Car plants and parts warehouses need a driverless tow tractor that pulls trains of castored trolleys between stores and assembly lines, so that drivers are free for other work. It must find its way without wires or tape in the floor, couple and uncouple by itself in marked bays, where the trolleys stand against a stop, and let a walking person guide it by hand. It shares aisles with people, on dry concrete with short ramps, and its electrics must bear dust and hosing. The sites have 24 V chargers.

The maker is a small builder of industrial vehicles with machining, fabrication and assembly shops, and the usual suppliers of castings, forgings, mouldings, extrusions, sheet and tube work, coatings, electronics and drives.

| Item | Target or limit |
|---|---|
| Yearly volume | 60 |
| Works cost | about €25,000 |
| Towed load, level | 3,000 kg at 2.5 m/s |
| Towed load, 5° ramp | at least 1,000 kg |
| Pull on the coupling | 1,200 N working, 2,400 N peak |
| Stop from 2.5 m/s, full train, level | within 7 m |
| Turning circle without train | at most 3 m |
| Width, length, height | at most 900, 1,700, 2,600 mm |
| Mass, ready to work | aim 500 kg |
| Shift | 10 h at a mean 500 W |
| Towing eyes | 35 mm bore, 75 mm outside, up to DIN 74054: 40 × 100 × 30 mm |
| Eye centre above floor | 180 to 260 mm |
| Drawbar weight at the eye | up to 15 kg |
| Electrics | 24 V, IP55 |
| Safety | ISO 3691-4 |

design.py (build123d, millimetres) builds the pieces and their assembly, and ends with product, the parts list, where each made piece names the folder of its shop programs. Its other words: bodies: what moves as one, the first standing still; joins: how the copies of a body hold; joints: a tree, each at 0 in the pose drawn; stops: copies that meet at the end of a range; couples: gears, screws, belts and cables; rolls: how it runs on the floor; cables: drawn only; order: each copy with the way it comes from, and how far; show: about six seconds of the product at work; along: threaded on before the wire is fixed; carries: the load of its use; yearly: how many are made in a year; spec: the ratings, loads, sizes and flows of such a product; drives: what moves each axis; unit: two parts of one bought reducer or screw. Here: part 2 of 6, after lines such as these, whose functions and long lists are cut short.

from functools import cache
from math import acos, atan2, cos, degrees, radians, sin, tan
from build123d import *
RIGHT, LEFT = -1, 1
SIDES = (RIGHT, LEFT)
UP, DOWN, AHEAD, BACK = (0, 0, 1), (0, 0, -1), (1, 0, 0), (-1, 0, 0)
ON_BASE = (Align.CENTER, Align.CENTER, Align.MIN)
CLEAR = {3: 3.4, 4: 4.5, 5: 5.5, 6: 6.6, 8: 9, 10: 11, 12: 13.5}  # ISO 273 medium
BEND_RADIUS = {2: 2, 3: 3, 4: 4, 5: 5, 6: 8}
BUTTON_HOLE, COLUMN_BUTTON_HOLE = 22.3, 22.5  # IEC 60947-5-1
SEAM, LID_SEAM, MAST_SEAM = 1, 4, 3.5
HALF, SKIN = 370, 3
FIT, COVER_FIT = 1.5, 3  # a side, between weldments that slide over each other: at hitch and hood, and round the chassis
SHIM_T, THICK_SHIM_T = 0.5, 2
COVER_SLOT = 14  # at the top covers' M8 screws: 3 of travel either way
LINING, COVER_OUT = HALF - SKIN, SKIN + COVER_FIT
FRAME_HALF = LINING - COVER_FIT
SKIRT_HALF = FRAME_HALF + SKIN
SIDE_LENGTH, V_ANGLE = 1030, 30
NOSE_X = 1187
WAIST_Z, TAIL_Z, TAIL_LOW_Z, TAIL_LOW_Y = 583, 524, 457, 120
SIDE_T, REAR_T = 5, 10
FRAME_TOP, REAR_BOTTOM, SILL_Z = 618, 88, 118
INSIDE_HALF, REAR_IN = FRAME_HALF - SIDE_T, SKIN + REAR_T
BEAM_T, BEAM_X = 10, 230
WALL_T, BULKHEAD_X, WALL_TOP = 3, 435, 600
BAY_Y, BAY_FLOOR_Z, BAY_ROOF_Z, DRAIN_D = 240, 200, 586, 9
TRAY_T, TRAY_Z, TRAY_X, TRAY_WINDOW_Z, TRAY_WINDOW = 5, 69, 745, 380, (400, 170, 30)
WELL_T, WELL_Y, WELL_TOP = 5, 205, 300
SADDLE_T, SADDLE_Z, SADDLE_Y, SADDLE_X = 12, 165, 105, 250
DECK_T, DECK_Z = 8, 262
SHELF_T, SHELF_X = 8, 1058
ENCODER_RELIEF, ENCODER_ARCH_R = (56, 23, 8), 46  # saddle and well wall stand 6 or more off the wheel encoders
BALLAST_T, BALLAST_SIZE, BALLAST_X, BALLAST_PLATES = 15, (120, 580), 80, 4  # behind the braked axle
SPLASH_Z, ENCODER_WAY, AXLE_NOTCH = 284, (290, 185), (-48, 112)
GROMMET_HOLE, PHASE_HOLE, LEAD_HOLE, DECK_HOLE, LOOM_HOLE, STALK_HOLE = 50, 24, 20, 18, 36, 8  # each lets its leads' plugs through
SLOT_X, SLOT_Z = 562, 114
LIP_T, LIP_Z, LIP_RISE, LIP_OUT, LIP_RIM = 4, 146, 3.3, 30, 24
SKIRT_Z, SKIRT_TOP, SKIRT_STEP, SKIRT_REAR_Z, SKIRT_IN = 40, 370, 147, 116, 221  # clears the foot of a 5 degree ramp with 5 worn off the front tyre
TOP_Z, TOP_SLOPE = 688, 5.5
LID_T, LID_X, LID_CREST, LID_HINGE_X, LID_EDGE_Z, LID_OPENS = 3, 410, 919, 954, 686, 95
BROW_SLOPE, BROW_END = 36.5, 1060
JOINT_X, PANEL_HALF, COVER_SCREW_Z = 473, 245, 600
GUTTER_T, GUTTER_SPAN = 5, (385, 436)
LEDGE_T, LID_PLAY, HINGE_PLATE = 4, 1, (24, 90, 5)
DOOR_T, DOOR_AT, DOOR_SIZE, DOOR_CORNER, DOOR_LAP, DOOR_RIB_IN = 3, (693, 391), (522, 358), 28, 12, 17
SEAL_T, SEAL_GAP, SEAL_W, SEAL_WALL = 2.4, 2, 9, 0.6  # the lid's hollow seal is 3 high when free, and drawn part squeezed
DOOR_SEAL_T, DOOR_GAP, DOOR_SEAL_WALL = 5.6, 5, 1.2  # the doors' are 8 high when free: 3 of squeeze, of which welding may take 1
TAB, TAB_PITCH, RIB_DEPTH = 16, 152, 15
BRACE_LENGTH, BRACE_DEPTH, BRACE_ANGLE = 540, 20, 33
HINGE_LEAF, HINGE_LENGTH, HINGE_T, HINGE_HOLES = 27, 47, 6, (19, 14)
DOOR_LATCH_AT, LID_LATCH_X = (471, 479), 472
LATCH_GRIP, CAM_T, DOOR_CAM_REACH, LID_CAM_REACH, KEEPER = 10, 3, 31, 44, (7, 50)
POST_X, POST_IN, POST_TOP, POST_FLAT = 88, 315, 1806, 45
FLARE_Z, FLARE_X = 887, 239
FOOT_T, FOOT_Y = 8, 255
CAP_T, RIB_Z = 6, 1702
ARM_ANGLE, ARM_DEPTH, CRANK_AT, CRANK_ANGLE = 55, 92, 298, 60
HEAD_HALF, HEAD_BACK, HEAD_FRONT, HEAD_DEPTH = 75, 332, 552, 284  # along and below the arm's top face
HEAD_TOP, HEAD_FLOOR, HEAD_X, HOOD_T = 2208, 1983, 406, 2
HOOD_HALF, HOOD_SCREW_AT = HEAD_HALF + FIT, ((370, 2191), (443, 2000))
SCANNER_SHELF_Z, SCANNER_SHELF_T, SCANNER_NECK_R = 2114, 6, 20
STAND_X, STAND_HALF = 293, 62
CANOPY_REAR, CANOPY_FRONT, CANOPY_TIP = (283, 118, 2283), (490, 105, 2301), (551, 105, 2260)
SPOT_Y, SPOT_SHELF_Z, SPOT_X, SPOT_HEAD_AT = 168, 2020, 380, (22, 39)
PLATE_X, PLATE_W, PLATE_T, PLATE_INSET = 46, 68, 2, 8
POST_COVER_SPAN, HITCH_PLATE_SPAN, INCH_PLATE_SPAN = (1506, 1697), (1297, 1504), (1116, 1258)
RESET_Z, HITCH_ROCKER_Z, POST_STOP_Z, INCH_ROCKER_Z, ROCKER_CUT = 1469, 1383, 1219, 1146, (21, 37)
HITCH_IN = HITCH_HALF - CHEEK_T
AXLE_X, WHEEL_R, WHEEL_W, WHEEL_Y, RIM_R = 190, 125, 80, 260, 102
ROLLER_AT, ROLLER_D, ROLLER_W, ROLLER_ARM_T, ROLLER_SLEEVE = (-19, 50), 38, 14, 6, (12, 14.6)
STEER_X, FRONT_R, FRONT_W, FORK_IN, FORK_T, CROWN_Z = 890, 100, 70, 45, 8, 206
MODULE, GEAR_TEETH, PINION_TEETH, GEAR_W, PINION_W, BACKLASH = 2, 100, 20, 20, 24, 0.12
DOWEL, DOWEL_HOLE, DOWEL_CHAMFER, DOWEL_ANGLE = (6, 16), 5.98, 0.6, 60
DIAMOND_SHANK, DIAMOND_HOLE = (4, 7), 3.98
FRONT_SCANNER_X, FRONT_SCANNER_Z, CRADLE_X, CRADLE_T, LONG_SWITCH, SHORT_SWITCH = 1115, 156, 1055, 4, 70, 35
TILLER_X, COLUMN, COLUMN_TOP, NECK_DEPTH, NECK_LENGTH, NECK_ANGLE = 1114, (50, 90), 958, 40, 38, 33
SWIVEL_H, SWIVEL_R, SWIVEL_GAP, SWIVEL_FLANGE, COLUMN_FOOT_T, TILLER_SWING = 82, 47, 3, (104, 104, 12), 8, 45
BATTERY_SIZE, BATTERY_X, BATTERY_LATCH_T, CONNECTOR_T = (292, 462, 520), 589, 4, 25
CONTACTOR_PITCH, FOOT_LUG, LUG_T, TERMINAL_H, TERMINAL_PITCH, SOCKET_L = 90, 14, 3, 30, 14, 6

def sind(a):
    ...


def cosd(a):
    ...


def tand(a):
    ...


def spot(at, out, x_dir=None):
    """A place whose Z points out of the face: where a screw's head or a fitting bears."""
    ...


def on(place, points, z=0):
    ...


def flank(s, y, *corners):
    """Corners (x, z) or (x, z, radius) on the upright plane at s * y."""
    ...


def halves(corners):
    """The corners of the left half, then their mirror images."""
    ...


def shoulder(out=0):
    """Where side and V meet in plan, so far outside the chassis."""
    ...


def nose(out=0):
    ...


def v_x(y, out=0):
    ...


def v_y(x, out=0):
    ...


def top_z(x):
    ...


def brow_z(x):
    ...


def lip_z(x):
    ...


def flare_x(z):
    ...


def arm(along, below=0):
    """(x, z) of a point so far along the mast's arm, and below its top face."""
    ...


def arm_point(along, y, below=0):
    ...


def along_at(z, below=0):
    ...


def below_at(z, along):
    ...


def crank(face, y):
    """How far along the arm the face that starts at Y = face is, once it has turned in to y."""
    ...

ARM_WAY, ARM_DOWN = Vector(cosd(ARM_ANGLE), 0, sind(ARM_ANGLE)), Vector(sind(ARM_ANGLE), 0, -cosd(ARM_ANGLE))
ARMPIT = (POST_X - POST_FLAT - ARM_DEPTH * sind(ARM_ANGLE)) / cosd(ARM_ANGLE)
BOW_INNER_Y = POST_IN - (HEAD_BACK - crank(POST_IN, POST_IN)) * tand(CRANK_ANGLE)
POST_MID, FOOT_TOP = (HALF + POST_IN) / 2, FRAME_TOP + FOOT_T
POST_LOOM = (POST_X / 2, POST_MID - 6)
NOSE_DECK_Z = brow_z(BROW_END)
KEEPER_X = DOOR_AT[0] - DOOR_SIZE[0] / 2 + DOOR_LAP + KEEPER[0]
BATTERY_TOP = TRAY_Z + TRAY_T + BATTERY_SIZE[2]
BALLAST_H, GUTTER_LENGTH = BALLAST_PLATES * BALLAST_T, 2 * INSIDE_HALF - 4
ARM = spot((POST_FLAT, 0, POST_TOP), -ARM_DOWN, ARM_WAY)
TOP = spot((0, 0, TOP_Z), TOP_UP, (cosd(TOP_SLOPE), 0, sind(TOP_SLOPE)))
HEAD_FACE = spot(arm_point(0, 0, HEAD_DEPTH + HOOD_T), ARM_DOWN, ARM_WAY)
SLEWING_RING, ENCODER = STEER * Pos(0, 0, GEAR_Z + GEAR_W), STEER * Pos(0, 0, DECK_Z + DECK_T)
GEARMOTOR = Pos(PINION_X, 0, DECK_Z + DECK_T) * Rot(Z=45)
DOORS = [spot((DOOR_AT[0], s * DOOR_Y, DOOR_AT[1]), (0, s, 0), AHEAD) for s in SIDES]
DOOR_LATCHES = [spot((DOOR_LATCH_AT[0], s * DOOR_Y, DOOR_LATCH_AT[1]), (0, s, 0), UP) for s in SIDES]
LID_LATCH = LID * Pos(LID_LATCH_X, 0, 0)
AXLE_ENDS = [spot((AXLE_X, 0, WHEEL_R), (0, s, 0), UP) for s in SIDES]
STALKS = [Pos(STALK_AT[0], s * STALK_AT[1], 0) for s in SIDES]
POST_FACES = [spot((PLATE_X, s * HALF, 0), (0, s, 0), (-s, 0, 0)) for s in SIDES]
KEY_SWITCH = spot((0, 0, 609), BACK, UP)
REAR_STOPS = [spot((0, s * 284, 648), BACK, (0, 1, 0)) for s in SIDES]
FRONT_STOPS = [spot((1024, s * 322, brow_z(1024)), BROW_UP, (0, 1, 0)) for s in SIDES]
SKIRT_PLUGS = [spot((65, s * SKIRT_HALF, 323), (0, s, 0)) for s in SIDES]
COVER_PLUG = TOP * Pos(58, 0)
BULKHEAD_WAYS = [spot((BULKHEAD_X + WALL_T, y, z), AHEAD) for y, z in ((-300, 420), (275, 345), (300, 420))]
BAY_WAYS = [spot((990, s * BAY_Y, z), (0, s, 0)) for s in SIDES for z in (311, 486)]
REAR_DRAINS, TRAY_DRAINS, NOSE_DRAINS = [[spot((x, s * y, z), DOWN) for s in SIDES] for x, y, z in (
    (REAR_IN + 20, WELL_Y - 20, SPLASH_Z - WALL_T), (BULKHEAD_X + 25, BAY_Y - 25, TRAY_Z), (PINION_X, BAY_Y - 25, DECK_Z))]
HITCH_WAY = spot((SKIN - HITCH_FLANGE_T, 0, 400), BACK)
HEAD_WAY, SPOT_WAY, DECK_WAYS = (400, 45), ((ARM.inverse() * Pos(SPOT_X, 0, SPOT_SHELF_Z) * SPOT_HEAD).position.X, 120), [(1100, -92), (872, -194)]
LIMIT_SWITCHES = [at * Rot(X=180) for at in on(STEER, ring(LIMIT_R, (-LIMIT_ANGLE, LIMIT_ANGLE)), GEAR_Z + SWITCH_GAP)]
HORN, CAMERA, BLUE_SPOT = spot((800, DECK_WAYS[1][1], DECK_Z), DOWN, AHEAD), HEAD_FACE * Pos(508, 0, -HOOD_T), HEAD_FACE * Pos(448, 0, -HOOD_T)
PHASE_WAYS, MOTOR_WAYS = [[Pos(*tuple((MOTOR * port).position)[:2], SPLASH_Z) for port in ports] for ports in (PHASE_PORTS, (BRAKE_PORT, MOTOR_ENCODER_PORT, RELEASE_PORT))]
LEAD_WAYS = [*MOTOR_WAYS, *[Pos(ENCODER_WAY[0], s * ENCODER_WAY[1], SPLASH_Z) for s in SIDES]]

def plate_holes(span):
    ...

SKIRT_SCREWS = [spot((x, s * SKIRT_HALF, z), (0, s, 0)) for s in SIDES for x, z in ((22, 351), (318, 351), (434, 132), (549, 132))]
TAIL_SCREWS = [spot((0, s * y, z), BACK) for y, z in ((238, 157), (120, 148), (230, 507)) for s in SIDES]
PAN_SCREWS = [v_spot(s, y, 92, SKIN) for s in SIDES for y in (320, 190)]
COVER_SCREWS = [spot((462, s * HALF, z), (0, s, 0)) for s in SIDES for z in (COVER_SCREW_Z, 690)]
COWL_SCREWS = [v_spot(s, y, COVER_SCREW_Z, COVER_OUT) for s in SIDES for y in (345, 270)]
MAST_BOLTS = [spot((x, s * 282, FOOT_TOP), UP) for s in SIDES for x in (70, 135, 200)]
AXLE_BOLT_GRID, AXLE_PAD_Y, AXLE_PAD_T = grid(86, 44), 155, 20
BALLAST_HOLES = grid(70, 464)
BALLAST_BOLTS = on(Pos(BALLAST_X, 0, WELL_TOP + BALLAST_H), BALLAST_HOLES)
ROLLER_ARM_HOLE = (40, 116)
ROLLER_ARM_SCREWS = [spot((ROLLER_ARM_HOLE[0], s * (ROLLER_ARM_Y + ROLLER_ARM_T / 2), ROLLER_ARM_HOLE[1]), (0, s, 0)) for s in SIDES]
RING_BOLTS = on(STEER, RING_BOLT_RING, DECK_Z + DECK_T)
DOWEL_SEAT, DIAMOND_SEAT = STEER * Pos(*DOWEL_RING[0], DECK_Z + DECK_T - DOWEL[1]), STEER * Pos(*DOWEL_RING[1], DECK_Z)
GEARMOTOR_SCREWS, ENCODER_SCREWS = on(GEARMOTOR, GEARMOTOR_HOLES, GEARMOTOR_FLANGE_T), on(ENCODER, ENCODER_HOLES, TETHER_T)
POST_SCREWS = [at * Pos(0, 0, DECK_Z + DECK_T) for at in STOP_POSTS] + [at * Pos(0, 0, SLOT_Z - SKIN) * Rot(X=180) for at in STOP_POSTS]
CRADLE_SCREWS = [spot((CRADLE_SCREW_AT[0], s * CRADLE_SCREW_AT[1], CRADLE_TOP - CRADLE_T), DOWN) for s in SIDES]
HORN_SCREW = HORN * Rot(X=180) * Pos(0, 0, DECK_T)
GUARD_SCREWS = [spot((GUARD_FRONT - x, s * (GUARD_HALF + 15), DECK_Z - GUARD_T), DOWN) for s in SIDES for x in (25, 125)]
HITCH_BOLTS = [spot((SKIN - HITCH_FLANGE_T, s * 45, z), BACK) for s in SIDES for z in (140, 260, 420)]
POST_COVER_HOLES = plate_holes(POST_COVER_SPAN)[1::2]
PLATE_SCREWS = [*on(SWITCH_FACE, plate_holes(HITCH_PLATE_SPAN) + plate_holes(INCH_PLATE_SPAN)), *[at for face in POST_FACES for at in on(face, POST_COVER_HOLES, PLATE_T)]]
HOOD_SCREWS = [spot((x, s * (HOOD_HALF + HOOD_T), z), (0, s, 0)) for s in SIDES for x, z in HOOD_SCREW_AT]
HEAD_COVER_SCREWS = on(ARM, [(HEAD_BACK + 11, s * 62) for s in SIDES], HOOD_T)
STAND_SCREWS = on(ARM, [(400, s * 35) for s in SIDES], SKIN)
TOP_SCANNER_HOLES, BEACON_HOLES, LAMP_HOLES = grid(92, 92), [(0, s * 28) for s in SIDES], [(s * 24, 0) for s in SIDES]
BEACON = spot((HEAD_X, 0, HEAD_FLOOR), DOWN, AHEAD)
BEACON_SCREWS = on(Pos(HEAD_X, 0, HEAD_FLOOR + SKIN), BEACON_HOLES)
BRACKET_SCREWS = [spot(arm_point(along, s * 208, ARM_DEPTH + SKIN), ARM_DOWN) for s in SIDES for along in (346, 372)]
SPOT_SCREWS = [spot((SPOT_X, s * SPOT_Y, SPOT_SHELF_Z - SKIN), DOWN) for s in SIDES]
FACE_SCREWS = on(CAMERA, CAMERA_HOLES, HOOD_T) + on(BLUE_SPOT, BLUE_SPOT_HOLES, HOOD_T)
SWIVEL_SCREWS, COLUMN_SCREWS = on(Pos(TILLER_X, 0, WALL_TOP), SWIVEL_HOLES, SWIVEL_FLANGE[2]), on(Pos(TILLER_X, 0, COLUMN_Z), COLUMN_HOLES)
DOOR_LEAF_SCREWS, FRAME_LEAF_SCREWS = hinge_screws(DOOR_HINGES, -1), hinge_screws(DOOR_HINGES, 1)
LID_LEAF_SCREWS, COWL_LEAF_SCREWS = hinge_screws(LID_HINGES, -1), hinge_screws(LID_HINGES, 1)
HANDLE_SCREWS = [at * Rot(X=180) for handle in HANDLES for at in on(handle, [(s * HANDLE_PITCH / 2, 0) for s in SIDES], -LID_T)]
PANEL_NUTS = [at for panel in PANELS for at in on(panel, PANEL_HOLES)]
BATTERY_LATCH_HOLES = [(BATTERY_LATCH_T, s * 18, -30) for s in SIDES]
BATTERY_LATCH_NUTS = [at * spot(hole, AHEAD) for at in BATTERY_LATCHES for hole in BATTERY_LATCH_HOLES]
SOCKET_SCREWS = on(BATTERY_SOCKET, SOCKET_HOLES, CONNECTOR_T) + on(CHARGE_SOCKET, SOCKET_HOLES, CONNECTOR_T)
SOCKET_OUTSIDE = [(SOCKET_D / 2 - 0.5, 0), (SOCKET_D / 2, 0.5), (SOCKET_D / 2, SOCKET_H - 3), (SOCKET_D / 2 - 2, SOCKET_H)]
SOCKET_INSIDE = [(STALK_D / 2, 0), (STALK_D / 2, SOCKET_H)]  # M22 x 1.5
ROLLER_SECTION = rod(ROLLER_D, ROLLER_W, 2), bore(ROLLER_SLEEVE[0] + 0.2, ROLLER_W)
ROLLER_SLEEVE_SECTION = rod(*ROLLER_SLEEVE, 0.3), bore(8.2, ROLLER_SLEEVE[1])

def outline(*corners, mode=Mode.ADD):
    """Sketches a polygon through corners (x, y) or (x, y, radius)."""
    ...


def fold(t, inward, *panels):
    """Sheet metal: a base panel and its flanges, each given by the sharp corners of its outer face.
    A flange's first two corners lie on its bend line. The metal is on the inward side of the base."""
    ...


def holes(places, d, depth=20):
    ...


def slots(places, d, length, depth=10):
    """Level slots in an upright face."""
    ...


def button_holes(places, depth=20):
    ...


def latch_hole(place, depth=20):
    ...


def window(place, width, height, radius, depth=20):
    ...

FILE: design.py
def turned(outside, inside=None, mode=Mode.ADD):
    """Revolves a half section about Z."""
    inside = inside or [(0, outside[0][1]), (0, outside[-1][1])]
    with BuildSketch(Plane.XZ) as section:
        outline(*outside, *[c for c in reversed(inside) if c not in outside])
    revolve(section.sketch, Axis.Z, mode=mode)


def disc(d, z0, z1, at=(0, 0), mode=Mode.ADD):
    with Locations((*at, min(z0, z1))):
        Cylinder(d / 2, abs(z1 - z0), align=ON_BASE, mode=mode)


def block(width, height, z0, z1, at=(0, 0), radius=0, mode=Mode.ADD):
    with BuildSketch(Plane.XY.offset(z0)) as base:
        with Locations(at):
            RectangleRounded(width, height, radius) if radius else Rectangle(width, height)
    extrude(base.sketch, z1 - z0, mode=mode)


def stub(at, way, d, length, mode=Mode.ADD):
    """A round socket, terminal or boss that stands out of a face."""
    with Locations(spot(at, way)):
        Cylinder(d / 2, length, align=ON_BASE, mode=mode)


def socket(port, d=12):
    with Locations(port):
        Cylinder(d / 2, SOCKET_L, align=ON_BASE)


def upright(y):
    """The sketch plane (x, z) at Y = y; it is extruded toward -Y."""
    return Plane.XZ.offset(-y)


def toothed(teeth):
    """The face of a 20 degree involute spur gear, a tooth on +X."""
    pitch = MODULE * teeth / 2
    base, root, tip = pitch * cosd(20), pitch - 1.25 * MODULE, pitch + MODULE
    involute = lambda r: degrees(tan(acos(base / r)) - acos(base / r)) if r > base else 0
    half = lambda r: 90 / teeth - degrees(BACKLASH / 2 / pitch) + involute(pitch) - involute(r)
    point = lambda r, a: Vector(r * cosd(a), r * sind(a))
    start = max(base, root + 0.7)
    radii, foot, edges = [start + (tip - start) * k / 4 for k in range(5)], half(start) + degrees(0.55 / root), []
    for a in (360 * k / teeth for k in range(teeth)):
        for s in SIDES:
            edges.append(Edge.make_spline([point(r, a + s * half(r)) for r in radii]))
            edges.append(Edge.make_three_point_arc(point(start, a + s * half(start)), point(root + 0.3 * (start - root), a + s * (half(start) + degrees(0.14 / root))), point(root, a + s * foot)))
        edges.append(Edge.make_three_point_arc(point(tip, a - half(tip)), point(tip, a), point(tip, a + half(tip))))
        edges.append(Edge.make_three_point_arc(point(root, a + foot), point(root, a + 180 / teeth), point(root, a + 360 / teeth - foot)))
    return Face(Wire.combine(edges)[0])


# ---------------------------------------------------------------- chassis, welded

def nose_panels(s, out, low, high, *brow):
    """The V and half the front of a side piece; low and high give its edges at each x."""
    (x0, y0), (x1, y1) = shoulder(out), nose(out)
    return [[(x0, s * y0, low(x0)), (x0, s * y0, high(x0)), *[(x, s * v_y(x, out), high(x)) for x in brow], (x1, s * y1, high(x1)), (x1, s * y1, low(x1))],
            [(x1, s * y1, low(x1)), (x1, s * y1, high(x1)), (x1, 0, high(x1)), (x1, 0, low(x1))]]


def side_plate(s):
    on_lip = lambda x: lip_z(x) + LIP_T / cosd(LIP_RISE)
    relief = SKIN + 4  # for the covers' bends
    with BuildPart() as part:
        fold(SIDE_T, (0, -s, 0),
             flank(s, FRAME_HALF, (relief, SILL_Z), (relief, SKIRT_TOP - 1), (SKIN, SKIRT_TOP - 1), (SKIN, TAIL_Z - 1), (relief, TAIL_Z - 1), (relief, FRAME_TOP),
                   (SIDE_LENGTH, FRAME_TOP), (SIDE_LENGTH, on_lip(SIDE_LENGTH)), (SLOT_X - 1, on_lip(SLOT_X - 1)), (SLOT_X - 1, SILL_Z),
                   (AXLE_X + 135, SILL_Z), (AXLE_X + 135, 275, 60), (AXLE_X - 135, 275, 60), (AXLE_X - 135, SILL_Z)),
             *nose_panels(s, 0, on_lip, lambda x: FRAME_TOP))
        with BuildSketch(upright(s * FRAME_HALF)):
            with Locations(DOOR_AT):
                RectangleRounded(DOOR_SIZE[0] - 2 * DOOR_LAP, DOOR_SIZE[1] - 2 * DOOR_LAP, 12)
            with Locations((KEEPER_X - KEEPER[0], DOOR_LATCH_AT[1])):  # the latch's cam closes behind this tongue
                RectangleRounded(2 * KEEPER[0], KEEPER[1], 4, mode=Mode.SUBTRACT)
        extrude(amount=2 * SIDE_T, both=True, mode=Mode.SUBTRACT)
        holes(SKIRT_SCREWS + COVER_SCREWS + COWL_SCREWS, CLEAR[8])
        holes(FRAME_LEAF_SCREWS, 5)
        holes(SKIRT_PLUGS, 32)
    return part.part


def make_right_side_plate():
    return side_plate(RIGHT)


def make_left_side_plate():
    return side_plate(LEFT)


def make_rear_plate():
    with BuildPart() as part:
        with BuildSketch(Plane.YZ.offset(SKIN)):
            left = [(WELL_Y + WELL_T, REAR_BOTTOM), (WELL_Y + WELL_T, SILL_Z), (INSIDE_HALF, SILL_Z), (INSIDE_HALF, FRAME_TOP), (200, FRAME_TOP), (200, 500, 30)]
            outline(*left, *[(-c[0], *c[1:]) for c in reversed(left)])
        extrude(amount=REAR_T)
        holes(HITCH_BOLTS, 10)
        holes(TAIL_SCREWS, 8)
        holes([HITCH_WAY], GROMMET_HOLE)
    return part.part


def make_mast_beam():
    with BuildPart() as part:
        with BuildSketch(Plane.XY.offset(FRAME_TOP - BEAM_T)):
            outline(*halves([(160, 200, 30), (REAR_IN, 200), (REAR_IN, INSIDE_HALF), (BEAM_X, INSIDE_HALF)]))
            with Locations(*[(POST_LOOM[0], s * INSIDE_HALF) for s in SIDES]):
                SlotCenterToCenter(2 * (INSIDE_HALF - POST_LOOM[1]), LOOM_HOLE, rotation=90, mode=Mode.SUBTRACT)
        extrude(amount=BEAM_T)
        holes(MAST_BOLTS, 10)
        holes(on(Pos(BALLAST_X, 0, FRAME_TOP), BALLAST_HOLES), 22)  # the way of the ballast bolts and their driver
    return part.part


def well_wall(s):
    with BuildPart() as part:
        fold(WELL_T, (0, s, 0),
             flank(s, WELL_Y, (REAR_IN, WELL_TOP), (BULKHEAD_X, WELL_TOP), (BULKHEAD_X, REAR_BOTTOM), (AXLE_X + AXLE_NOTCH[1], REAR_BOTTOM), (AXLE_X + AXLE_NOTCH[1], SADDLE_Z + 2, 10),
                   (AXLE_X + AXLE_NOTCH[0], SADDLE_Z + 2, 10), (AXLE_X + AXLE_NOTCH[0], REAR_BOTTOM), (REAR_IN, REAR_BOTTOM)),
             [(x, s * y, WELL_TOP) for x, y in ((REAR_IN, WELL_Y), (BULKHEAD_X, WELL_Y), (BULKHEAD_X, INSIDE_HALF), (REAR_IN, INSIDE_HALF))])
        holes([AXLE_ENDS[s > 0] * Pos(0, 0, WELL_Y)], 2 * ENCODER_ARCH_R)
        holes(BALLAST_BOLTS, CLEAR[12], BALLAST_H + WELL_T)
        holes(ROLLER_ARM_SCREWS, CLEAR[8])
    return part.part


def make_right_well_wall():
    return well_wall(RIGHT)


def make_left_well_wall():
    return well_wall(LEFT)


def make_axle_saddle():
    with BuildPart() as part:
        width, depth, radius = ENCODER_RELIEF
        block(SADDLE_X - REAR_IN, WELL_Y - SADDLE_Y, -SADDLE_T / 2, SADDLE_T / 2, at=((SADDLE_X + REAR_IN) / 2 - AXLE_X, 0))
        window(Pos(0, WELL_Y - AXLE_PAD_Y), width, 2 * depth, radius)
        holes(on(Pos(), AXLE_BOLT_GRID), 12)
    return part.part


def make_bulkhead():
    with BuildPart() as part:
        with BuildSketch(Plane.YZ.offset(BULKHEAD_X)):
            # Cut down beside the battery, so that the bays' roofs drain aft
            left = [(BAY_Y, TRAY_Z), (BAY_Y, BAY_FLOOR_Z - WALL_T), (INSIDE_HALF, BAY_FLOOR_Z - WALL_T), (INSIDE_HALF, BAY_ROOF_Z), (BAY_Y, BAY_ROOF_Z), (BAY_Y, WALL_TOP)]
            outline(*left, *[(-c[0], *c[1:]) for c in reversed(left)])
        extrude(amount=WALL_T)
        holes(BULKHEAD_WAYS, GROMMET_HOLE)
    return part.part


def make_splash_floor():
    with BuildPart() as part:
        block(BULKHEAD_X - REAR_IN, 2 * WELL_Y, SPLASH_Z - WALL_T, SPLASH_Z, at=((BULKHEAD_X + REAR_IN) / 2, 0))
        holes(PHASE_WAYS, PHASE_HOLE)
        holes(LEAD_WAYS, LEAD_HOLE)
        holes(REAR_DRAINS, DRAIN_D)
    return part.part


def make_bay_wall():
    rear, front = BULKHEAD_X + WALL_T, v_x(BAY_Y, -SIDE_T)
    with BuildPart() as part:
        with BuildSketch(Plane.XZ):
            outline((rear, TRAY_Z), (TRAY_X, TRAY_Z), (TRAY_X, BAY_FLOOR_Z - WALL_T), (front, BAY_FLOOR_Z - WALL_T), (front, WALL_TOP), (rear, WALL_TOP))
        extrude(amount=WALL_T / 2, both=True)
        holes([Pos(0, BAY_Y, 0) * at for at in BAY_WAYS[:2]], GROMMET_HOLE)
        holes([Pos(0, BAY_Y, 0) * at for at in PANEL_NUTS[:4]], 6)  # press-in studs
    return part.part


def make_bay_plate():  # floor and roof of each electrical bay
    with BuildPart() as part:
        with BuildSketch():
            outline((BULKHEAD_X + WALL_T, BAY_Y), (v_x(BAY_Y, -SIDE_T), BAY_Y), (*shoulder(-SIDE_T), 6), (BULKHEAD_X + WALL_T, INSIDE_HALF))
        extrude(amount=WALL_T / 2, both=True)
    return part.part


def make_battery_tray():
    half, rear = BAY_Y - WALL_T, BULKHEAD_X + WALL_T
    with BuildPart() as part:
        fold(TRAY_T, UP, halves([(rear, half, TRAY_Z), (TRAY_X, half, TRAY_Z)]),
             [(TRAY_X, half, TRAY_Z), (TRAY_X, -half, TRAY_Z), (TRAY_X, -half, BATTERY_TOP - 6), (TRAY_X, half, BATTERY_TOP - 6)])
        window(spot((TRAY_X, 0, TRAY_WINDOW_Z), AHEAD, (0, 1, 0)), *TRAY_WINDOW)
        holes(BATTERY_LATCH_NUTS, 6)  # press-in studs
        holes(TRAY_DRAINS, DRAIN_D)
        holes(SOCKET_SCREWS, 5, 40)
    return part.part


def nose_floor(rear):
    half = BAY_Y - WALL_T
    outline(*halves([(rear, half), (v_x(half, -SIDE_T), half), (*nose(-SIDE_T), 6)]))


def make_steering_deck():
    with BuildPart() as part:
        with BuildSketch(Plane.XY.offset(DECK_Z)):
            nose_floor(TRAY_X)
            with Locations(*DECK_WAYS):
                Circle(DECK_HOLE / 2, mode=Mode.SUBTRACT)
        extrude(amount=DECK_T)
        holes([GEARMOTOR], 50.4)  # the motor's play in this sets the gears' backlash
        holes([ENCODER], 22)
        holes([DOWEL_SEAT], DOWEL_HOLE)  # both reamed: they locate the slewing ring
        holes([DIAMOND_SEAT], DIAMOND_HOLE)
        holes(RING_BOLTS + POST_SCREWS, CLEAR[8])
        holes([HORN_SCREW], CLEAR[6])
        holes(GEARMOTOR_SCREWS + CRADLE_SCREWS + GUARD_SCREWS, 6)
        holes(NOSE_DRAINS, DRAIN_D)
        holes(ENCODER_SCREWS, 4)
        holes(LIMIT_SWITCHES, 12, 70)  # M12 x 1
    return part.part


def make_tiller_shelf():
    with BuildPart() as part:
        with BuildSketch(Plane.XY.offset(WALL_TOP - SHELF_T)):
            nose_floor(SHELF_X)
            with Locations((TILLER_X, 0)):
                Circle(20, mode=Mode.SUBTRACT)
            with Locations((SHELF_X, 0)):  # the driver's way to the gearmotor's front screw
                Circle(12, mode=Mode.SUBTRACT)
        extrude(amount=SHELF_T)
        holes(SWIVEL_SCREWS, 6, 30)
    return part.part


def make_guard_lip():
    up = Vector(-sind(LIP_RISE), 0, cosd(LIP_RISE))
    at = lambda x, y, *radius: (x, y, lip_z(x), *radius)
    start, edge = SLOT_X + 2, FRAME_HALF + LIP_OUT
    outer = halves([at(start + 28, edge), at(*shoulder(LIP_OUT)), at(*nose(LIP_OUT))])
    inner = halves([at(start, FRAME_HALF + 4), at(start, FRAME_HALF - 25), at(*shoulder(-25), 20), at(*nose(-12), 20)])
    rims = []
    for k, (a, b) in enumerate(zip(map(Vector, outer), map(Vector, outer[1:]))):
        gap = (b - a).normalized() * 3
        a, b = a + gap, b - gap
        rims.append([tuple(v) for v in (a, b, b + up * LIP_RIM - gap * 6 * (k == 4), a + up * LIP_RIM + gap * 6 * (k == 0))])
    with BuildPart() as part:
        fold(LIP_T, UP, outer + inner[::-1], *rims)
    return part.part


def make_ballast_plate():
    with BuildPart() as part:
        block(*BALLAST_SIZE, 0, BALLAST_T, radius=12)
        holes(on(Pos(), BALLAST_HOLES), CLEAR[12])
    return part.part


def make_battery_latch():
    t = BATTERY_LATCH_T
    with BuildPart() as part:
        fold(t, DOWN, halves([(-55, 32, t, 8), (t, 32, t)]), [(t, 32, t), (t, -32, t), (t, -32, -46, 8), (t, 32, -46, 8)])
        with BuildSketch(Plane.YZ), Locations(*[at[1:] for at in BATTERY_LATCH_HOLES]):  # set down on the battery, then tightened
            SlotOverall(14, CLEAR[6], rotation=90)
        extrude(amount=t, mode=Mode.SUBTRACT)
    return part.part


def make_roller_flange():
    with BuildPart() as part:
        with BuildSketch(Plane.YZ):
            outline((HITCH_IN + 3, REAR_BOTTOM), (WELL_Y + WELL_T, REAR_BOTTOM), (WELL_Y + WELL_T, SILL_Z), (SKIRT_IN - 2, SILL_Z), (SKIRT_IN - 2, 160), (HITCH_IN + 3, 168))
        extrude(amount=SKIN / 2, both=True)
        holes(TAIL_SCREWS[3:4], CLEAR[8])
    return part.part


def make_roller_arm():
    x, z = ROLLER_AT
    with BuildPart() as part:
        with BuildSketch(Plane.XZ):
            outline((-1, SILL_Z - 0.5), (x - 26, z - 14, 13), (x + 22, z - 14, 20), (30, 48), (42, 48), (52, 38), (112, 38, 8), (112, 70, 8), (62, 134, 8), (REAR_IN + 6, 134, 8), (REAR_IN + 6, SILL_Z - 0.5))
        extrude(amount=ROLLER_ARM_T / 2, both=True)
        holes([spot((hole[0], 0, hole[1]), (0, 1, 0)) for hole in (ROLLER_ARM_HOLE, ROLLER_AT)], 8.4)
    return part.part


def make_roller():
    with BuildPart() as part:
        turned(*ROLLER_SECTION)
    return part.part


def make_roller_sleeve():
    with BuildPart() as part:
        turned(*ROLLER_SLEEVE_SECTION)
    return part.part


# ---------------------------------------------------------------- covers

def skirt(s):
    front = shoulder(SKIN)[0]
    with BuildPart() as part:
        fold(SKIN, (0, -s, 0),
             flank(s, SKIRT_HALF, (0, SKIRT_REAR_Z), (0, SKIRT_TOP), (328, SKIRT_TOP, 15), (432, SKIRT_STEP, 12), (SLOT_X, SKIRT_STEP), (SLOT_X, SLOT_Z, 14),
                   (front, SLOT_Z), (front, SKIRT_Z), (243, SKIRT_Z, 15), (205, SKIRT_REAR_Z, 15)),
             [(0, s * SKIRT_HALF, SKIRT_REAR_Z), (0, s * SKIRT_HALF, SKIRT_TOP), (0, s * SKIRT_IN, 318, 15), (0, s * SKIRT_IN, SKIRT_REAR_Z)],
             *nose_panels(s, SKIN, lambda x: SKIRT_Z, lambda x: SLOT_Z))
        holes(SKIRT_SCREWS + TAIL_SCREWS[:2], CLEAR[8], 5)
        holes(PAN_SCREWS, CLEAR[6])
        holes(SKIRT_PLUGS, 25)
    return part.part


def make_right_skirt():
    return skirt(RIGHT)


def make_left_skirt():
    return skirt(LEFT)

def make_front_pan():
    plan = [(TRAY_X + 2, BAY_Y + 2, 4), (SLOT_X + 4, BAY_Y + 2, 4), (SLOT_X + 4, FRAME_HALF - 0.5), (v_x(FRAME_HALF - 0.5), FRAME_HALF - 0.5), (NOSE_X - 0.5, v_y(NOSE_X - 0.5))]
    with BuildPart() as part:
        fold(SKIN, DOWN, halves([(c[0], c[1], SLOT_Z, *c[2:]) for c in plan]),
             *[[(v_x(y), s * y, *z) for y, *z in ((345, SLOT_Z), (115, SLOT_Z), (115, SLOT_Z - 40, 5), (345, SLOT_Z - 40, 5))] for s in SIDES])
        holes([Pos(STEER_X, 0, SLOT_Z)], 2 * FRONT_R + 24)
        holes([Pos(FRONT_SCANNER_X, 0, SLOT_Z)], 104)
        holes(POST_SCREWS, CLEAR[8])
        holes(PAN_SCREWS, CLEAR[6])
    return part.part


def make_rear_cover():  # it seats on the rear plate; its slots let it slide back from the cowl on a long chassis
    at = lambda x, y: (x, y, top_z(x))
    start, front, between = flare_x(top_z(180) - SKIN) + MAST_SEAM + 0.5, LID_X - LID_SEAM / 2, POST_IN - MAST_SEAM
    tab_x, tab_z = COVER_SCREWS[1].position.X, COVER_SCREWS[1].position.Z
    panel_z = TAIL_LOW_Z + (TAIL_Z - TAIL_LOW_Z) * (PANEL_HALF - TAIL_LOW_Y) / (HALF - TAIL_LOW_Y)
    with BuildPart() as part:
        fold(SKIN, DOWN, halves([at(0, between), at(start, between), at(start, HALF), at(front, HALF)]),
             [(0, y, z) for y, z in ((-PANEL_HALF, TOP_Z), (PANEL_HALF, TOP_Z), (PANEL_HALF, panel_z), (TAIL_LOW_Y, TAIL_LOW_Z), (-TAIL_LOW_Y, TAIL_LOW_Z), (-PANEL_HALF, panel_z))],
             *[flank(s, HALF, (start, top_z(start)), (front, top_z(front)), (tab_x - 11, tab_z), (tab_x - 11, tab_z + 11, 9), (JOINT_X, tab_z + 11, 10), (JOINT_X, WAIST_Z), (FLARE_X + MAST_SEAM + 0.5, WAIST_Z)) for s in SIDES])
        slots(COVER_SCREWS + TAIL_SCREWS[4:], CLEAR[8], COVER_SLOT)
        button_holes([KEY_SWITCH])
        holes([COVER_PLUG], 25)
        window(TOP * Pos(38, -28), 96, 4, 1.9, 8)  # this slit vents the battery room
        window(spot((0, -28, 660), BACK, UP), 70, 4, 1.9, 8)
    return part.part


def make_lid_gutter():
    with BuildPart() as part:
        block(GUTTER_SPAN[1] - GUTTER_SPAN[0], GUTTER_LENGTH, -GUTTER_T, 0, radius=3)
    return part.part


def make_lid_seal():
    with BuildPart() as part:
        block(SEAL_W, GUTTER_LENGTH, 0, SEAL_T)
        block(SEAL_W - 2 * SEAL_WALL, GUTTER_LENGTH, SEAL_WALL, SEAL_T - SEAL_WALL, mode=Mode.SUBTRACT)
    return part.part


def cowl_side(s):
    front, brow = shoulder(COVER_OUT)[0], LID_HINGE_X + SEAM
    with BuildPart() as part:
        fold(SKIN, (0, -s, 0),
             flank(s, HALF, (JOINT_X + 0.5, WAIST_Z), (JOINT_X + 0.5, LID_EDGE_Z - 2), (903, LID_EDGE_Z - 2, 27), (brow, brow_z(brow)), (front, brow_z(front)), (front, WAIST_Z)),
             *nose_panels(s, COVER_OUT, lambda x: WAIST_Z, lambda x: max(brow_z(x), NOSE_DECK_Z), BROW_END))
        slots(COWL_SCREWS, CLEAR[8], COVER_SLOT)
    return part.part


def make_right_cowl_side():
    return cowl_side(RIGHT)


def make_left_cowl_side():
    return cowl_side(LEFT)


def make_cowl_deck():
    at = lambda x, y, *radius: (x, y, brow_z(x), *radius)
    knee = at(BROW_END, v_y(BROW_END, COVER_FIT))
    with BuildPart() as part:
        fold(SKIN, DOWN, halves([(*nose(COVER_FIT), NOSE_DECK_Z, 4), knee]),
             [knee, at(BROW_END, -knee[1]), *halves([at(*shoulder(COVER_FIT), 5), at(LID_HINGE_X + SEAM, LINING)])[::-1]])
        holes([Pos(TILLER_X, 0, NOSE_DECK_Z)], 2 * (SWIVEL_R + SWIVEL_GAP))
        button_holes(FRONT_STOPS)
        holes(COWL_LEAF_SCREWS, CLEAR[5])
    return part.part


def cover_shim(t):  # pushed up between cover and chassis
    drop = COVER_SCREW_Z - WAIST_Z
    with BuildPart() as part:
        block(drop + 13, 22, 0, t, at=((13 - drop) / 2, 0), radius=4)
        holes([Pos()], CLEAR[8])
    return part.part


def make_cover_shim():
    return cover_shim(SHIM_T)


def make_thick_cover_shim():
    return cover_shim(THICK_SHIM_T)


def make_lid_ledge():
    screw = COVER_SCREWS[1].position
    with BuildPart() as part:
        with BuildSketch(Plane.XZ):
            radius = BEND_RADIUS[LID_T]  # the lid's bend lands on this lug once its seal is squeezed
            seat = lambda x: top_z(x) + SEAL_GAP - SKIN - radius + (radius ** 2 - (radius - LID_PLAY) ** 2) ** 0.5
            outline((screw.X - 16, 662, 4), (915, 662, 4), (915, 706, 4), (540, 706, 6), (525, seat(525)), (495, seat(495)), (485, 706, 6), (screw.X - 16, 706, 4))
        extrude(amount=LEDGE_T / 2, both=True)
        holes([spot((screw.X, 0, screw.Z), (0, 1, 0))], CLEAR[8])
    return part.part


def make_lid():
    lift = SEAL_GAP + LID_T - SKIN
    crest = LID_CREST - lift / (tand(TOP_SLOPE) + tand(BROW_SLOPE))
    at = lambda x, y: (x, y, top_z(x) + lift)
    rear, front, half, side = LID_X + LID_SEAM / 2, LID_HINGE_X - SEAM, LINING + LID_PLAY - 0.5, LINING + LID_PLAY + LID_T
    tab_x, tab_z = COVER_SCREWS[1].position.X, COVER_SCREWS[1].position.Z
    with BuildPart() as part:
        fold(LID_T, DOWN, halves([at(rear, side), at(crest, side)]),
             [at(crest, half), at(crest, -half), (front, -half, brow_z(front)), (front, half, brow_z(front))],
             *[flank(s, side, (rear + 2, top_z(rear + 2) + lift), (crest, brow_z(crest)), (front - 0.5, brow_z(front - 0.5)), (902, LID_EDGE_Z, 25),
                     (JOINT_X + 5, LID_EDGE_Z), (JOINT_X + 5, tab_z + 13, 8), (tab_x - 15, tab_z + 13, 3), (tab_x - 15, tab_z + 8)) for s in SIDES])
        latch_hole(LID_LATCH)
        holes(HANDLE_SCREWS, CLEAR[6])
        holes(LID_LEAF_SCREWS, CLEAR[5])
    return part.part


def make_hinge_plate():  # spreads a lid hinge's torque and takes its screws
    with BuildPart() as part:
        block(*HINGE_PLATE[:2], -HINGE_PLATE[2], 0, radius=4)
        holes(on(Pos(), [(0, s * HINGE_HOLES[1]) for s in SIDES]), 5)
    return part.part


DOOR_RIB_X, DOOR_RIB_Y = DOOR_SIZE[0] / 2 - DOOR_RIB_IN, DOOR_SIZE[1] / 2 - DOOR_RIB_IN


def door(s):
    own = DOORS[s > 0].inverse()
    with BuildPart() as part:
        with BuildSketch():
            RectangleRounded(*DOOR_SIZE, DOOR_CORNER)
            with GridLocations(TAB_PITCH, 2 * DOOR_RIB_Y, 3, 2):
                Rectangle(TAB + 0.2, DOOR_T + 0.2, mode=Mode.SUBTRACT)
            with GridLocations(2 * DOOR_RIB_X, 1, 2, 1):
                Rectangle(DOOR_T + 0.2, TAB + 0.2, mode=Mode.SUBTRACT)
        extrude(amount=-DOOR_T)
        latch_hole(own * DOOR_LATCHES[s > 0])
        holes([own * at for at in DOOR_LEAF_SCREWS], CLEAR[5])
    return part.part


def make_right_door():
    return door(RIGHT)


def make_left_door():
    return door(LEFT)


def door_rib(length, tabs):
    with BuildPart() as part:
        with BuildSketch(Plane.XZ):
            outline((-length / 2, -DOOR_T), (length / 2, -DOOR_T), (length / 2 - 6, -DOOR_T - RIB_DEPTH), (6 - length / 2, -DOOR_T - RIB_DEPTH))
            with Locations((0, -DOOR_T / 2 - 0.5)), GridLocations(TAB_PITCH, 1, tabs, 1):
                Rectangle(TAB, DOOR_T)
        extrude(amount=DOOR_T / 2, both=True)
    return part.part


def make_long_door_rib():
    return door_rib(420, 3)


def make_short_door_rib():
    return door_rib(70, 1)


def make_door_brace():  # two are halved into a cross and stitch-welded in, so that the seal twists the door's free corner out by only 0.5
    crossing = 2 * BRACE_ANGLE
    with BuildPart() as part:
        with BuildSketch(Plane.XZ):
            Rectangle(BRACE_LENGTH, BRACE_DEPTH)
            Rectangle(DOOR_T / sind(crossing) + DOOR_T / tand(crossing) + 0.4, BRACE_DEPTH, align=(Align.CENTER, Align.MIN), mode=Mode.SUBTRACT)
        extrude(amount=DOOR_T / 2, both=True)
    return part.part


def make_door_seal():
    edge = 2
    with BuildPart() as part:
        for wall, mode in ((0, Mode.ADD), (DOOR_SEAL_WALL, Mode.SUBTRACT)):
            with BuildSketch(Plane.XY.offset(-wall)):
                for inset, side in ((edge + wall, Mode.ADD), (edge + SEAL_W - wall, Mode.SUBTRACT)):
                    RectangleRounded(DOOR_SIZE[0] - 2 * inset, DOOR_SIZE[1] - 2 * inset, DOOR_CORNER - inset, mode=side)
            extrude(amount=2 * wall - DOOR_SEAL_T, mode=mode)
        stub((DOOR_SIZE[0] / 2 - edge - SEAL_W / 2, 0, -DOOR_SEAL_T / 2), BACK, 0.8, SEAL_W, Mode.SUBTRACT)  # vent
    return part.part


# ---------------------------------------------------------------- mast

def cranked(s, face, end):
    """The part of a post's side that turns in toward the head."""
    return [arm_point(crank(face, y), s * y, below) for y, below in ((face, 0), (face, ARM_DEPTH), (end, ARM_DEPTH), (end, 0))]


def post_side(face):
    return (POST_X, FLARE_Z), arm(ARMPIT, ARM_DEPTH), arm(crank(face, face), ARM_DEPTH), arm(crank(face, face)), arm(0)


def post(s):
    wing = PANEL_HALF + MAST_SEAM
    wing_z = TAIL_LOW_Z + (TAIL_Z - TAIL_LOW_Z) * (wing - TAIL_LOW_Y) / (HALF - TAIL_LOW_Y)
    service = [POST_COVER_SPAN, HITCH_PLATE_SPAN, INCH_PLATE_SPAN] if s == RIGHT else [POST_COVER_SPAN]
    with BuildPart() as part:
        fold(SKIN, (0, -s, 0),
             flank(s, HALF, (0, POST_TOP), (0, TAIL_Z), (61, TAIL_Z, 15), (116, WAIST_Z, 15), (FLARE_X, WAIST_Z), *post_side(HALF)),
             [(0, s * c[0], *c[1:]) for c in ((HALF, TAIL_Z), (HALF, POST_TOP), (POST_IN, POST_TOP), (POST_IN, TOP_Z - 2), (wing, TOP_Z - 2, 14), (wing, wing_z))],
             cranked(s, HALF, HEAD_HALF + SKIN * cosd(CRANK_ANGLE)))
        for low, high in service:
            window(POST_FACES[s > 0] * Pos(0, (low + high) / 2), PLATE_W - 20, high - low - 34, 4)
        holes(PLATE_SCREWS, CLEAR[6], 8)
        button_holes(REAR_STOPS)
    return part.part


def make_right_post():
    return post(RIGHT)


def make_left_post():
    return post(LEFT)


def post_liner(s):
    with BuildPart() as part:
        fold(SKIN, (0, s, 0), flank(s, POST_IN, (SKIN, POST_TOP), (SKIN, FOOT_TOP), (flare_x(FOOT_TOP), FOOT_TOP), *post_side(POST_IN)), cranked(s, POST_IN, BOW_INNER_Y))
        with Locations((POST_X / 2, s * POST_IN, RIB_Z)):
            Box(50.2, 4 * SKIN, SKIN + 0.2, mode=Mode.SUBTRACT)
    return part.part


def make_right_post_liner():
    return post_liner(RIGHT)


def make_left_post_liner():
    return post_liner(LEFT)


POST_ROOM = (LINING - POST_IN - SKIN) / 2


def make_post_front():
    low, top = FOOT_TOP + 1.5, arm(ARMPIT, ARM_DEPTH)[1]
    with BuildPart() as part:
        fold(SKIN, BACK, halves([(POST_X, POST_ROOM, top), (POST_X, POST_ROOM, FLARE_Z)]), halves([(flare_x(low), POST_ROOM, low), (POST_X, POST_ROOM, FLARE_Z)])[1:] + [(flare_x(low), POST_ROOM, low)])
    return part.part


def make_post_foot():
    with BuildPart() as part:
        with BuildSketch():
            outline((SKIN + 4, FOOT_Y, 8), (BEAM_X - 8, FOOT_Y, 8), (BEAM_X - 8, LINING), (SKIN + 4, LINING))
            with Locations(POST_LOOM):
                Circle(LOOM_HOLE / 2, mode=Mode.SUBTRACT)
        extrude(amount=FOOT_T / 2, both=True)
        holes([Pos(at.position.X, at.position.Y) for at in MAST_BOLTS[3:]], CLEAR[10])
    return part.part


def make_post_cap():
    with BuildPart() as part:
        with BuildSketch():
            outline((SKIN, POST_IN + SKIN), (POST_FLAT, POST_IN + SKIN), (POST_FLAT, LINING), (SKIN, LINING, 4))
        extrude(amount=CAP_T / 2, both=True)
        holes(STALKS[1:], STALK_HOLE)
    return part.part


def make_post_rib():
    with BuildPart() as part:
        with BuildSketch():
            RectangleRounded(POST_X - 2 * SKIN - 1, 2 * POST_ROOM, 4)
            with Locations((0, -POST_ROOM)):
                Rectangle(50, 2 * SKIN - 1)
            SlotOverall(60, 34, mode=Mode.SUBTRACT)
        extrude(amount=SKIN / 2, both=True)
    return part.part


def bow_side(start, end):
    """One arm of the bow in its own plane, from the post to y = end on the outside."""
    inner, radius = POST_IN + SKIN, BEND_RADIUS[SKIN]
    heel = inner - (HEAD_BACK + SKIN - crank(inner, inner)) * tand(CRANK_ANGLE)
    return [(HEAD_BACK + SKIN, heel), (crank(inner, inner), inner, radius + SKIN), (start, inner), (start, LINING),
            (crank(LINING, LINING), LINING, radius), (crank(LINING, end), end)]


def make_bow_top():
    with BuildPart() as part:
        with BuildSketch():
            outline(*halves([*bow_side(0, HEAD_HALF), (along_at(HEAD_TOP - HOOD_T - FIT), HEAD_HALF)]))
        extrude(amount=-SKIN)
        holes([ARM.inverse() * at for at in STAND_SCREWS], CLEAR[6])
        holes([ARM.inverse() * at for at in HEAD_COVER_SCREWS], CLEAR[5])
    return part.part


def make_bow_bottom():
    with BuildPart() as part:
        with BuildSketch():
            outline(*bow_side(ARMPIT, HEAD_HALF), (HEAD_BACK + SKIN, HEAD_HALF))
            with Locations(SPOT_WAY):
                Circle(LEAD_HOLE / 2, mode=Mode.SUBTRACT)
        extrude(amount=SKIN / 2, both=True)
        holes([Pos(0, 0, ARM_DEPTH) * ARM.inverse() * at for at in BRACKET_SCREWS[2:]], CLEAR[6])
    return part.part


def make_head_back():
    chin, wide = below_at(HEAD_FLOOR, HEAD_BACK), BOW_INNER_Y - 0.5
    back = [arm_point(HEAD_BACK, y, below) for y, below in ((wide, 0), (wide, ARM_DEPTH), (HEAD_HALF, ARM_DEPTH), (HEAD_HALF, chin))]
    with BuildPart() as part:
        fold(SKIN, ARM_WAY, halves(back), [back[-1], arm_point(HEAD_BACK, -HEAD_HALF, chin), (508, -HEAD_HALF, HEAD_FLOOR), (508, HEAD_HALF, HEAD_FLOOR)])
        window(spot(arm_point(HEAD_BACK, 0, 70), -ARM_WAY, ARM_DOWN), 90, 110, 8, 5)
        holes(BEACON_SCREWS, CLEAR[5])
        holes([BEACON], 30)
    return part.part


def make_head_cover():
    back, half = HEAD_BACK - 2 * HOOD_T, HEAD_HALF - 2
    top = halves([(*arm_point(HEAD_BACK + 20, half, -HOOD_T), 4), arm_point(back, half, -HOOD_T)])
    with BuildPart() as part:
        fold(HOOD_T, ARM_DOWN, top, top[1:3] + [(*arm_point(back, s * half, 130), 6) for s in SIDES])
        holes(HEAD_COVER_SCREWS, CLEAR[5], 5)
    return part.part


def make_head_side():
    back, floor, top = HEAD_BACK + SKIN, HEAD_FLOOR + SKIN, HEAD_TOP - HOOD_T - FIT
    with BuildPart() as part:
        with BuildSketch(Plane.XZ):
            outline(arm(back, SKIN), arm(along_at(top, SKIN), SKIN), (428, top), (470, top - 30), (470, floor), (*arm(back, below_at(floor, back)), 4))
            with Locations(arm(*HEAD_WAY)):
                Circle(25, mode=Mode.SUBTRACT)
        extrude(amount=SKIN / 2, both=True)
        holes([Pos(0, HEAD_HALF, 0) * at for at in HOOD_SCREWS[:2]], CLEAR[6])
    return part.part


def make_scanner_shelf():
    with BuildPart() as part:
        block(118, 2 * (HEAD_HALF - SKIN), -SCANNER_SHELF_T, 0)
        holes(on(Pos(), TOP_SCANNER_HOLES), 5)
        holes(on(Pos(), BEACON_HOLES), 16)  # the driver's way to the beacon screws
    return part.part


HOOD_CREST, HOOD_TIP, HOOD_REAR = arm(HEAD_FRONT, below_at(HEAD_TOP, HEAD_FRONT)), arm(HEAD_FRONT, HEAD_DEPTH), (arm(along_at(HEAD_TOP))[0], HEAD_TOP)


def make_hood():
    front, slot = halves(flank(LEFT, HOOD_HALF, HOOD_TIP, HOOD_CREST)), SCANNER_NECK_R + 2 * FIT
    with BuildPart() as part:
        fold(HOOD_T, DOWN, front, front[1:3] + flank(RIGHT, HOOD_HALF, HOOD_REAR) + flank(LEFT, HOOD_HALF, HOOD_REAR))
        with BuildSketch(Plane.XY.offset(HEAD_TOP)):  # open to the rear, so that it passes the scanner
            outline((HOOD_REAR[0] - 1, -slot), (HEAD_X + slot, -slot, slot - 1), (HEAD_X + slot, slot, slot - 1), (HOOD_REAR[0] - 1, slot))
        extrude(amount=-HOOD_T, mode=Mode.SUBTRACT)
    return part.part


def make_hood_side():
    chin, back_edge, heel = arm(along_at(HEAD_FLOOR - 3, HEAD_DEPTH), HEAD_DEPTH), 425, along_at(HEAD_TOP) - 6
    with BuildPart() as part:
        with BuildSketch(Plane.XZ):
            outline((*HOOD_CREST, 2 * HOOD_T), HOOD_TIP, chin, (back_edge, chin[1], 12), (*arm(heel, (back_edge - arm(heel)[0]) / sind(ARM_ANGLE)), 20), arm(heel), HOOD_REAR)
        extrude(amount=HOOD_T / 2, both=True)
        holes([Pos(0, HEAD_HALF, 0) * at for at in HOOD_SCREWS[:2]], CLEAR[6])
    return part.part


def make_hood_shim():  # pushed up between hood and head, to both screws
    (top_x, top), (x, low) = HOOD_SCREW_AT
    half, foot = 10, HEAD_FLOOR - 3
    knee, mitre = top - (x - top_x) / tand(ARM_ANGLE), half * tand(ARM_ANGLE / 2)
    tip = [Vector(top_x, 0, top) + (s * ARM_WAY - ARM_DOWN) * half for s in SIDES]
    with BuildPart() as part:
        with BuildSketch(Plane.XZ):
            outline((x - half, foot, 3), (x + half, foot, 3), (x + half, knee + mitre, 20), *[(p.X, p.Z, 8) for p in reversed(tip)], (x - half, knee - mitre, 10))
            with Locations(*HOOD_SCREW_AT):
                Circle(CLEAR[6] / 2, mode=Mode.SUBTRACT)
        extrude(amount=SHIM_T / 2, both=True)
    return part.part


def make_hood_face():
    low = along_at(HEAD_FLOOR - 3, HEAD_DEPTH)
    with BuildPart() as part:
        block(HEAD_FRONT + 18 - low, 2 * (HOOD_HALF + HOOD_T), -HOOD_T, 0, at=((HEAD_FRONT + 18 + low) / 2, 0), radius=3)
        window(HEAD_FACE.inverse() * CAMERA, 34, 76, 8)
        holes([HEAD_FACE.inverse() * BLUE_SPOT], 42)
        holes([HEAD_FACE.inverse() * at for at in FACE_SCREWS], CLEAR[4])
    return part.part


CANOPY_RISE = (CANOPY_FRONT[2] - CANOPY_REAR[2]) / (CANOPY_FRONT[0] - CANOPY_REAR[0])


def make_canopy():
    rear, front, tip = map(Vector, (CANOPY_REAR, CANOPY_FRONT, CANOPY_TIP))
    eave, ridge, hip = Vector(0, cosd(48), -sind(48)), (front - rear).normalized(), (tip - front).normalized()
    side = [rear, front - ridge * 2, front - ridge * 2 + eave * 53, rear - ridge * 6 + eave * 42]
    corner = [front + hip * 8, tip, front + eave * 53 + ridge * 1.5, front + eave * 53 * 0.2 + ridge * 0.3 + hip * 2.4]
    mirrored = lambda s, points: [(p.X, s * p.Y, p.Z) for p in points]
    with BuildPart() as part:
        fold(HOOD_T, DOWN, halves([CANOPY_REAR, CANOPY_FRONT]), halves([CANOPY_TIP, CANOPY_FRONT])[1:] + [CANOPY_TIP],
             *[mirrored(s, points) for s in SIDES for points in (side, corner)])
    return part.part


def under_canopy(x):
    return x, CANOPY_REAR[2] + (x - CANOPY_REAR[0]) * CANOPY_RISE - HOOD_T * (1 + CANOPY_RISE ** 2) ** 0.5


def make_stand_web():
    half, knee = STAND_HALF - SKIN, (STAND_X - arm(0, -SKIN)[0]) / cosd(ARM_ANGLE)
    with BuildPart() as part:
        fold(SKIN, AHEAD, halves(flank(LEFT, half, under_canopy(STAND_X), arm(knee, -SKIN))),
             [arm_point(knee, half, -SKIN), arm_point(knee, -half, -SKIN), (*arm_point(385, -half, -SKIN), 6), (*arm_point(385, half, -SKIN), 6)])
        holes(STAND_SCREWS, CLEAR[6])
    return part.part


def make_stand_cheek():
    foot, sill = (STAND_X - POST_FLAT) / cosd(ARM_ANGLE), HEAD_TOP + 0.5
    with BuildPart() as part:
        with BuildSketch(Plane.XZ):
            outline(arm(foot), arm(along_at(sill)), (357, sill), (357, 2262, 22), (404, 2268), under_canopy(410), under_canopy(CANOPY_REAR[0] + 1), (274, 2254, 6), (STAND_X, 2228, 25))
        extrude(amount=SKIN / 2, both=True)
    return part.part


def spot_bracket(s):
    y, shelf = SPOT_Y + 18, SPOT_SHELF_Z - SKIN
    low, high = arm(334, ARM_DEPTH + SKIN), arm(384, ARM_DEPTH + SKIN)
    with BuildPart() as part:
        fold(SKIN, (0, -s, 0), flank(s, y, low, high, (high[0] + 14, high[1] - 10), (SPOT_X + 14, shelf + 12), (SPOT_X + 14, shelf), (low[0] + 15, shelf)),
             [(*arm_point(along, s * side, ARM_DEPTH + SKIN), *radius) for along, side, *radius in ((334, y), (384, y), (384, y + 34, 5), (334, y + 34, 5))],
             [(x, s * side, shelf, *radius) for x, side, *radius in ((SPOT_X - 32, y), (SPOT_X + 14, y), (SPOT_X + 14, y - 32, 5), (SPOT_X - 32, y - 32, 5))])
        holes(BRACKET_SCREWS + SPOT_SCREWS, CLEAR[6], 8)
    return part.part


def make_right_spot_bracket():
    return spot_bracket(RIGHT)


def make_left_spot_bracket():
    return spot_bracket(LEFT)


def post_plate(span, screws):
    block(PLATE_W, span[1] - span[0], 0, PLATE_T, at=(0, sum(span) / 2), radius=4)
    holes(on(Pos(), screws), CLEAR[6])


def make_post_cover():
    with BuildPart() as part:
        post_plate(POST_COVER_SPAN, POST_COVER_HOLES)
    return part.part


def make_hitch_switch_plate():
    with BuildPart() as part:
        post_plate(HITCH_PLATE_SPAN, plate_holes(HITCH_PLATE_SPAN))
        holes([Pos(0, RESET_Z)], BUTTON_HOLE)
        block(*ROCKER_CUT, 0, PLATE_T, at=(0, HITCH_ROCKER_Z), mode=Mode.SUBTRACT)
    return part.part


def make_inching_switch_plate():
    with BuildPart() as part:
        post_plate(INCH_PLATE_SPAN, plate_holes(INCH_PLATE_SPAN))
        button_holes([Pos(0, POST_STOP_Z)])
        block(*ROCKER_CUT[::-1], 0, PLATE_T, at=(0, INCH_ROCKER_Z), mode=Mode.SUBTRACT)
    return part.part


def make_stalk_socket():
    with BuildPart() as part:
        turned(SOCKET_OUTSIDE, SOCKET_INSIDE)
    return part.part
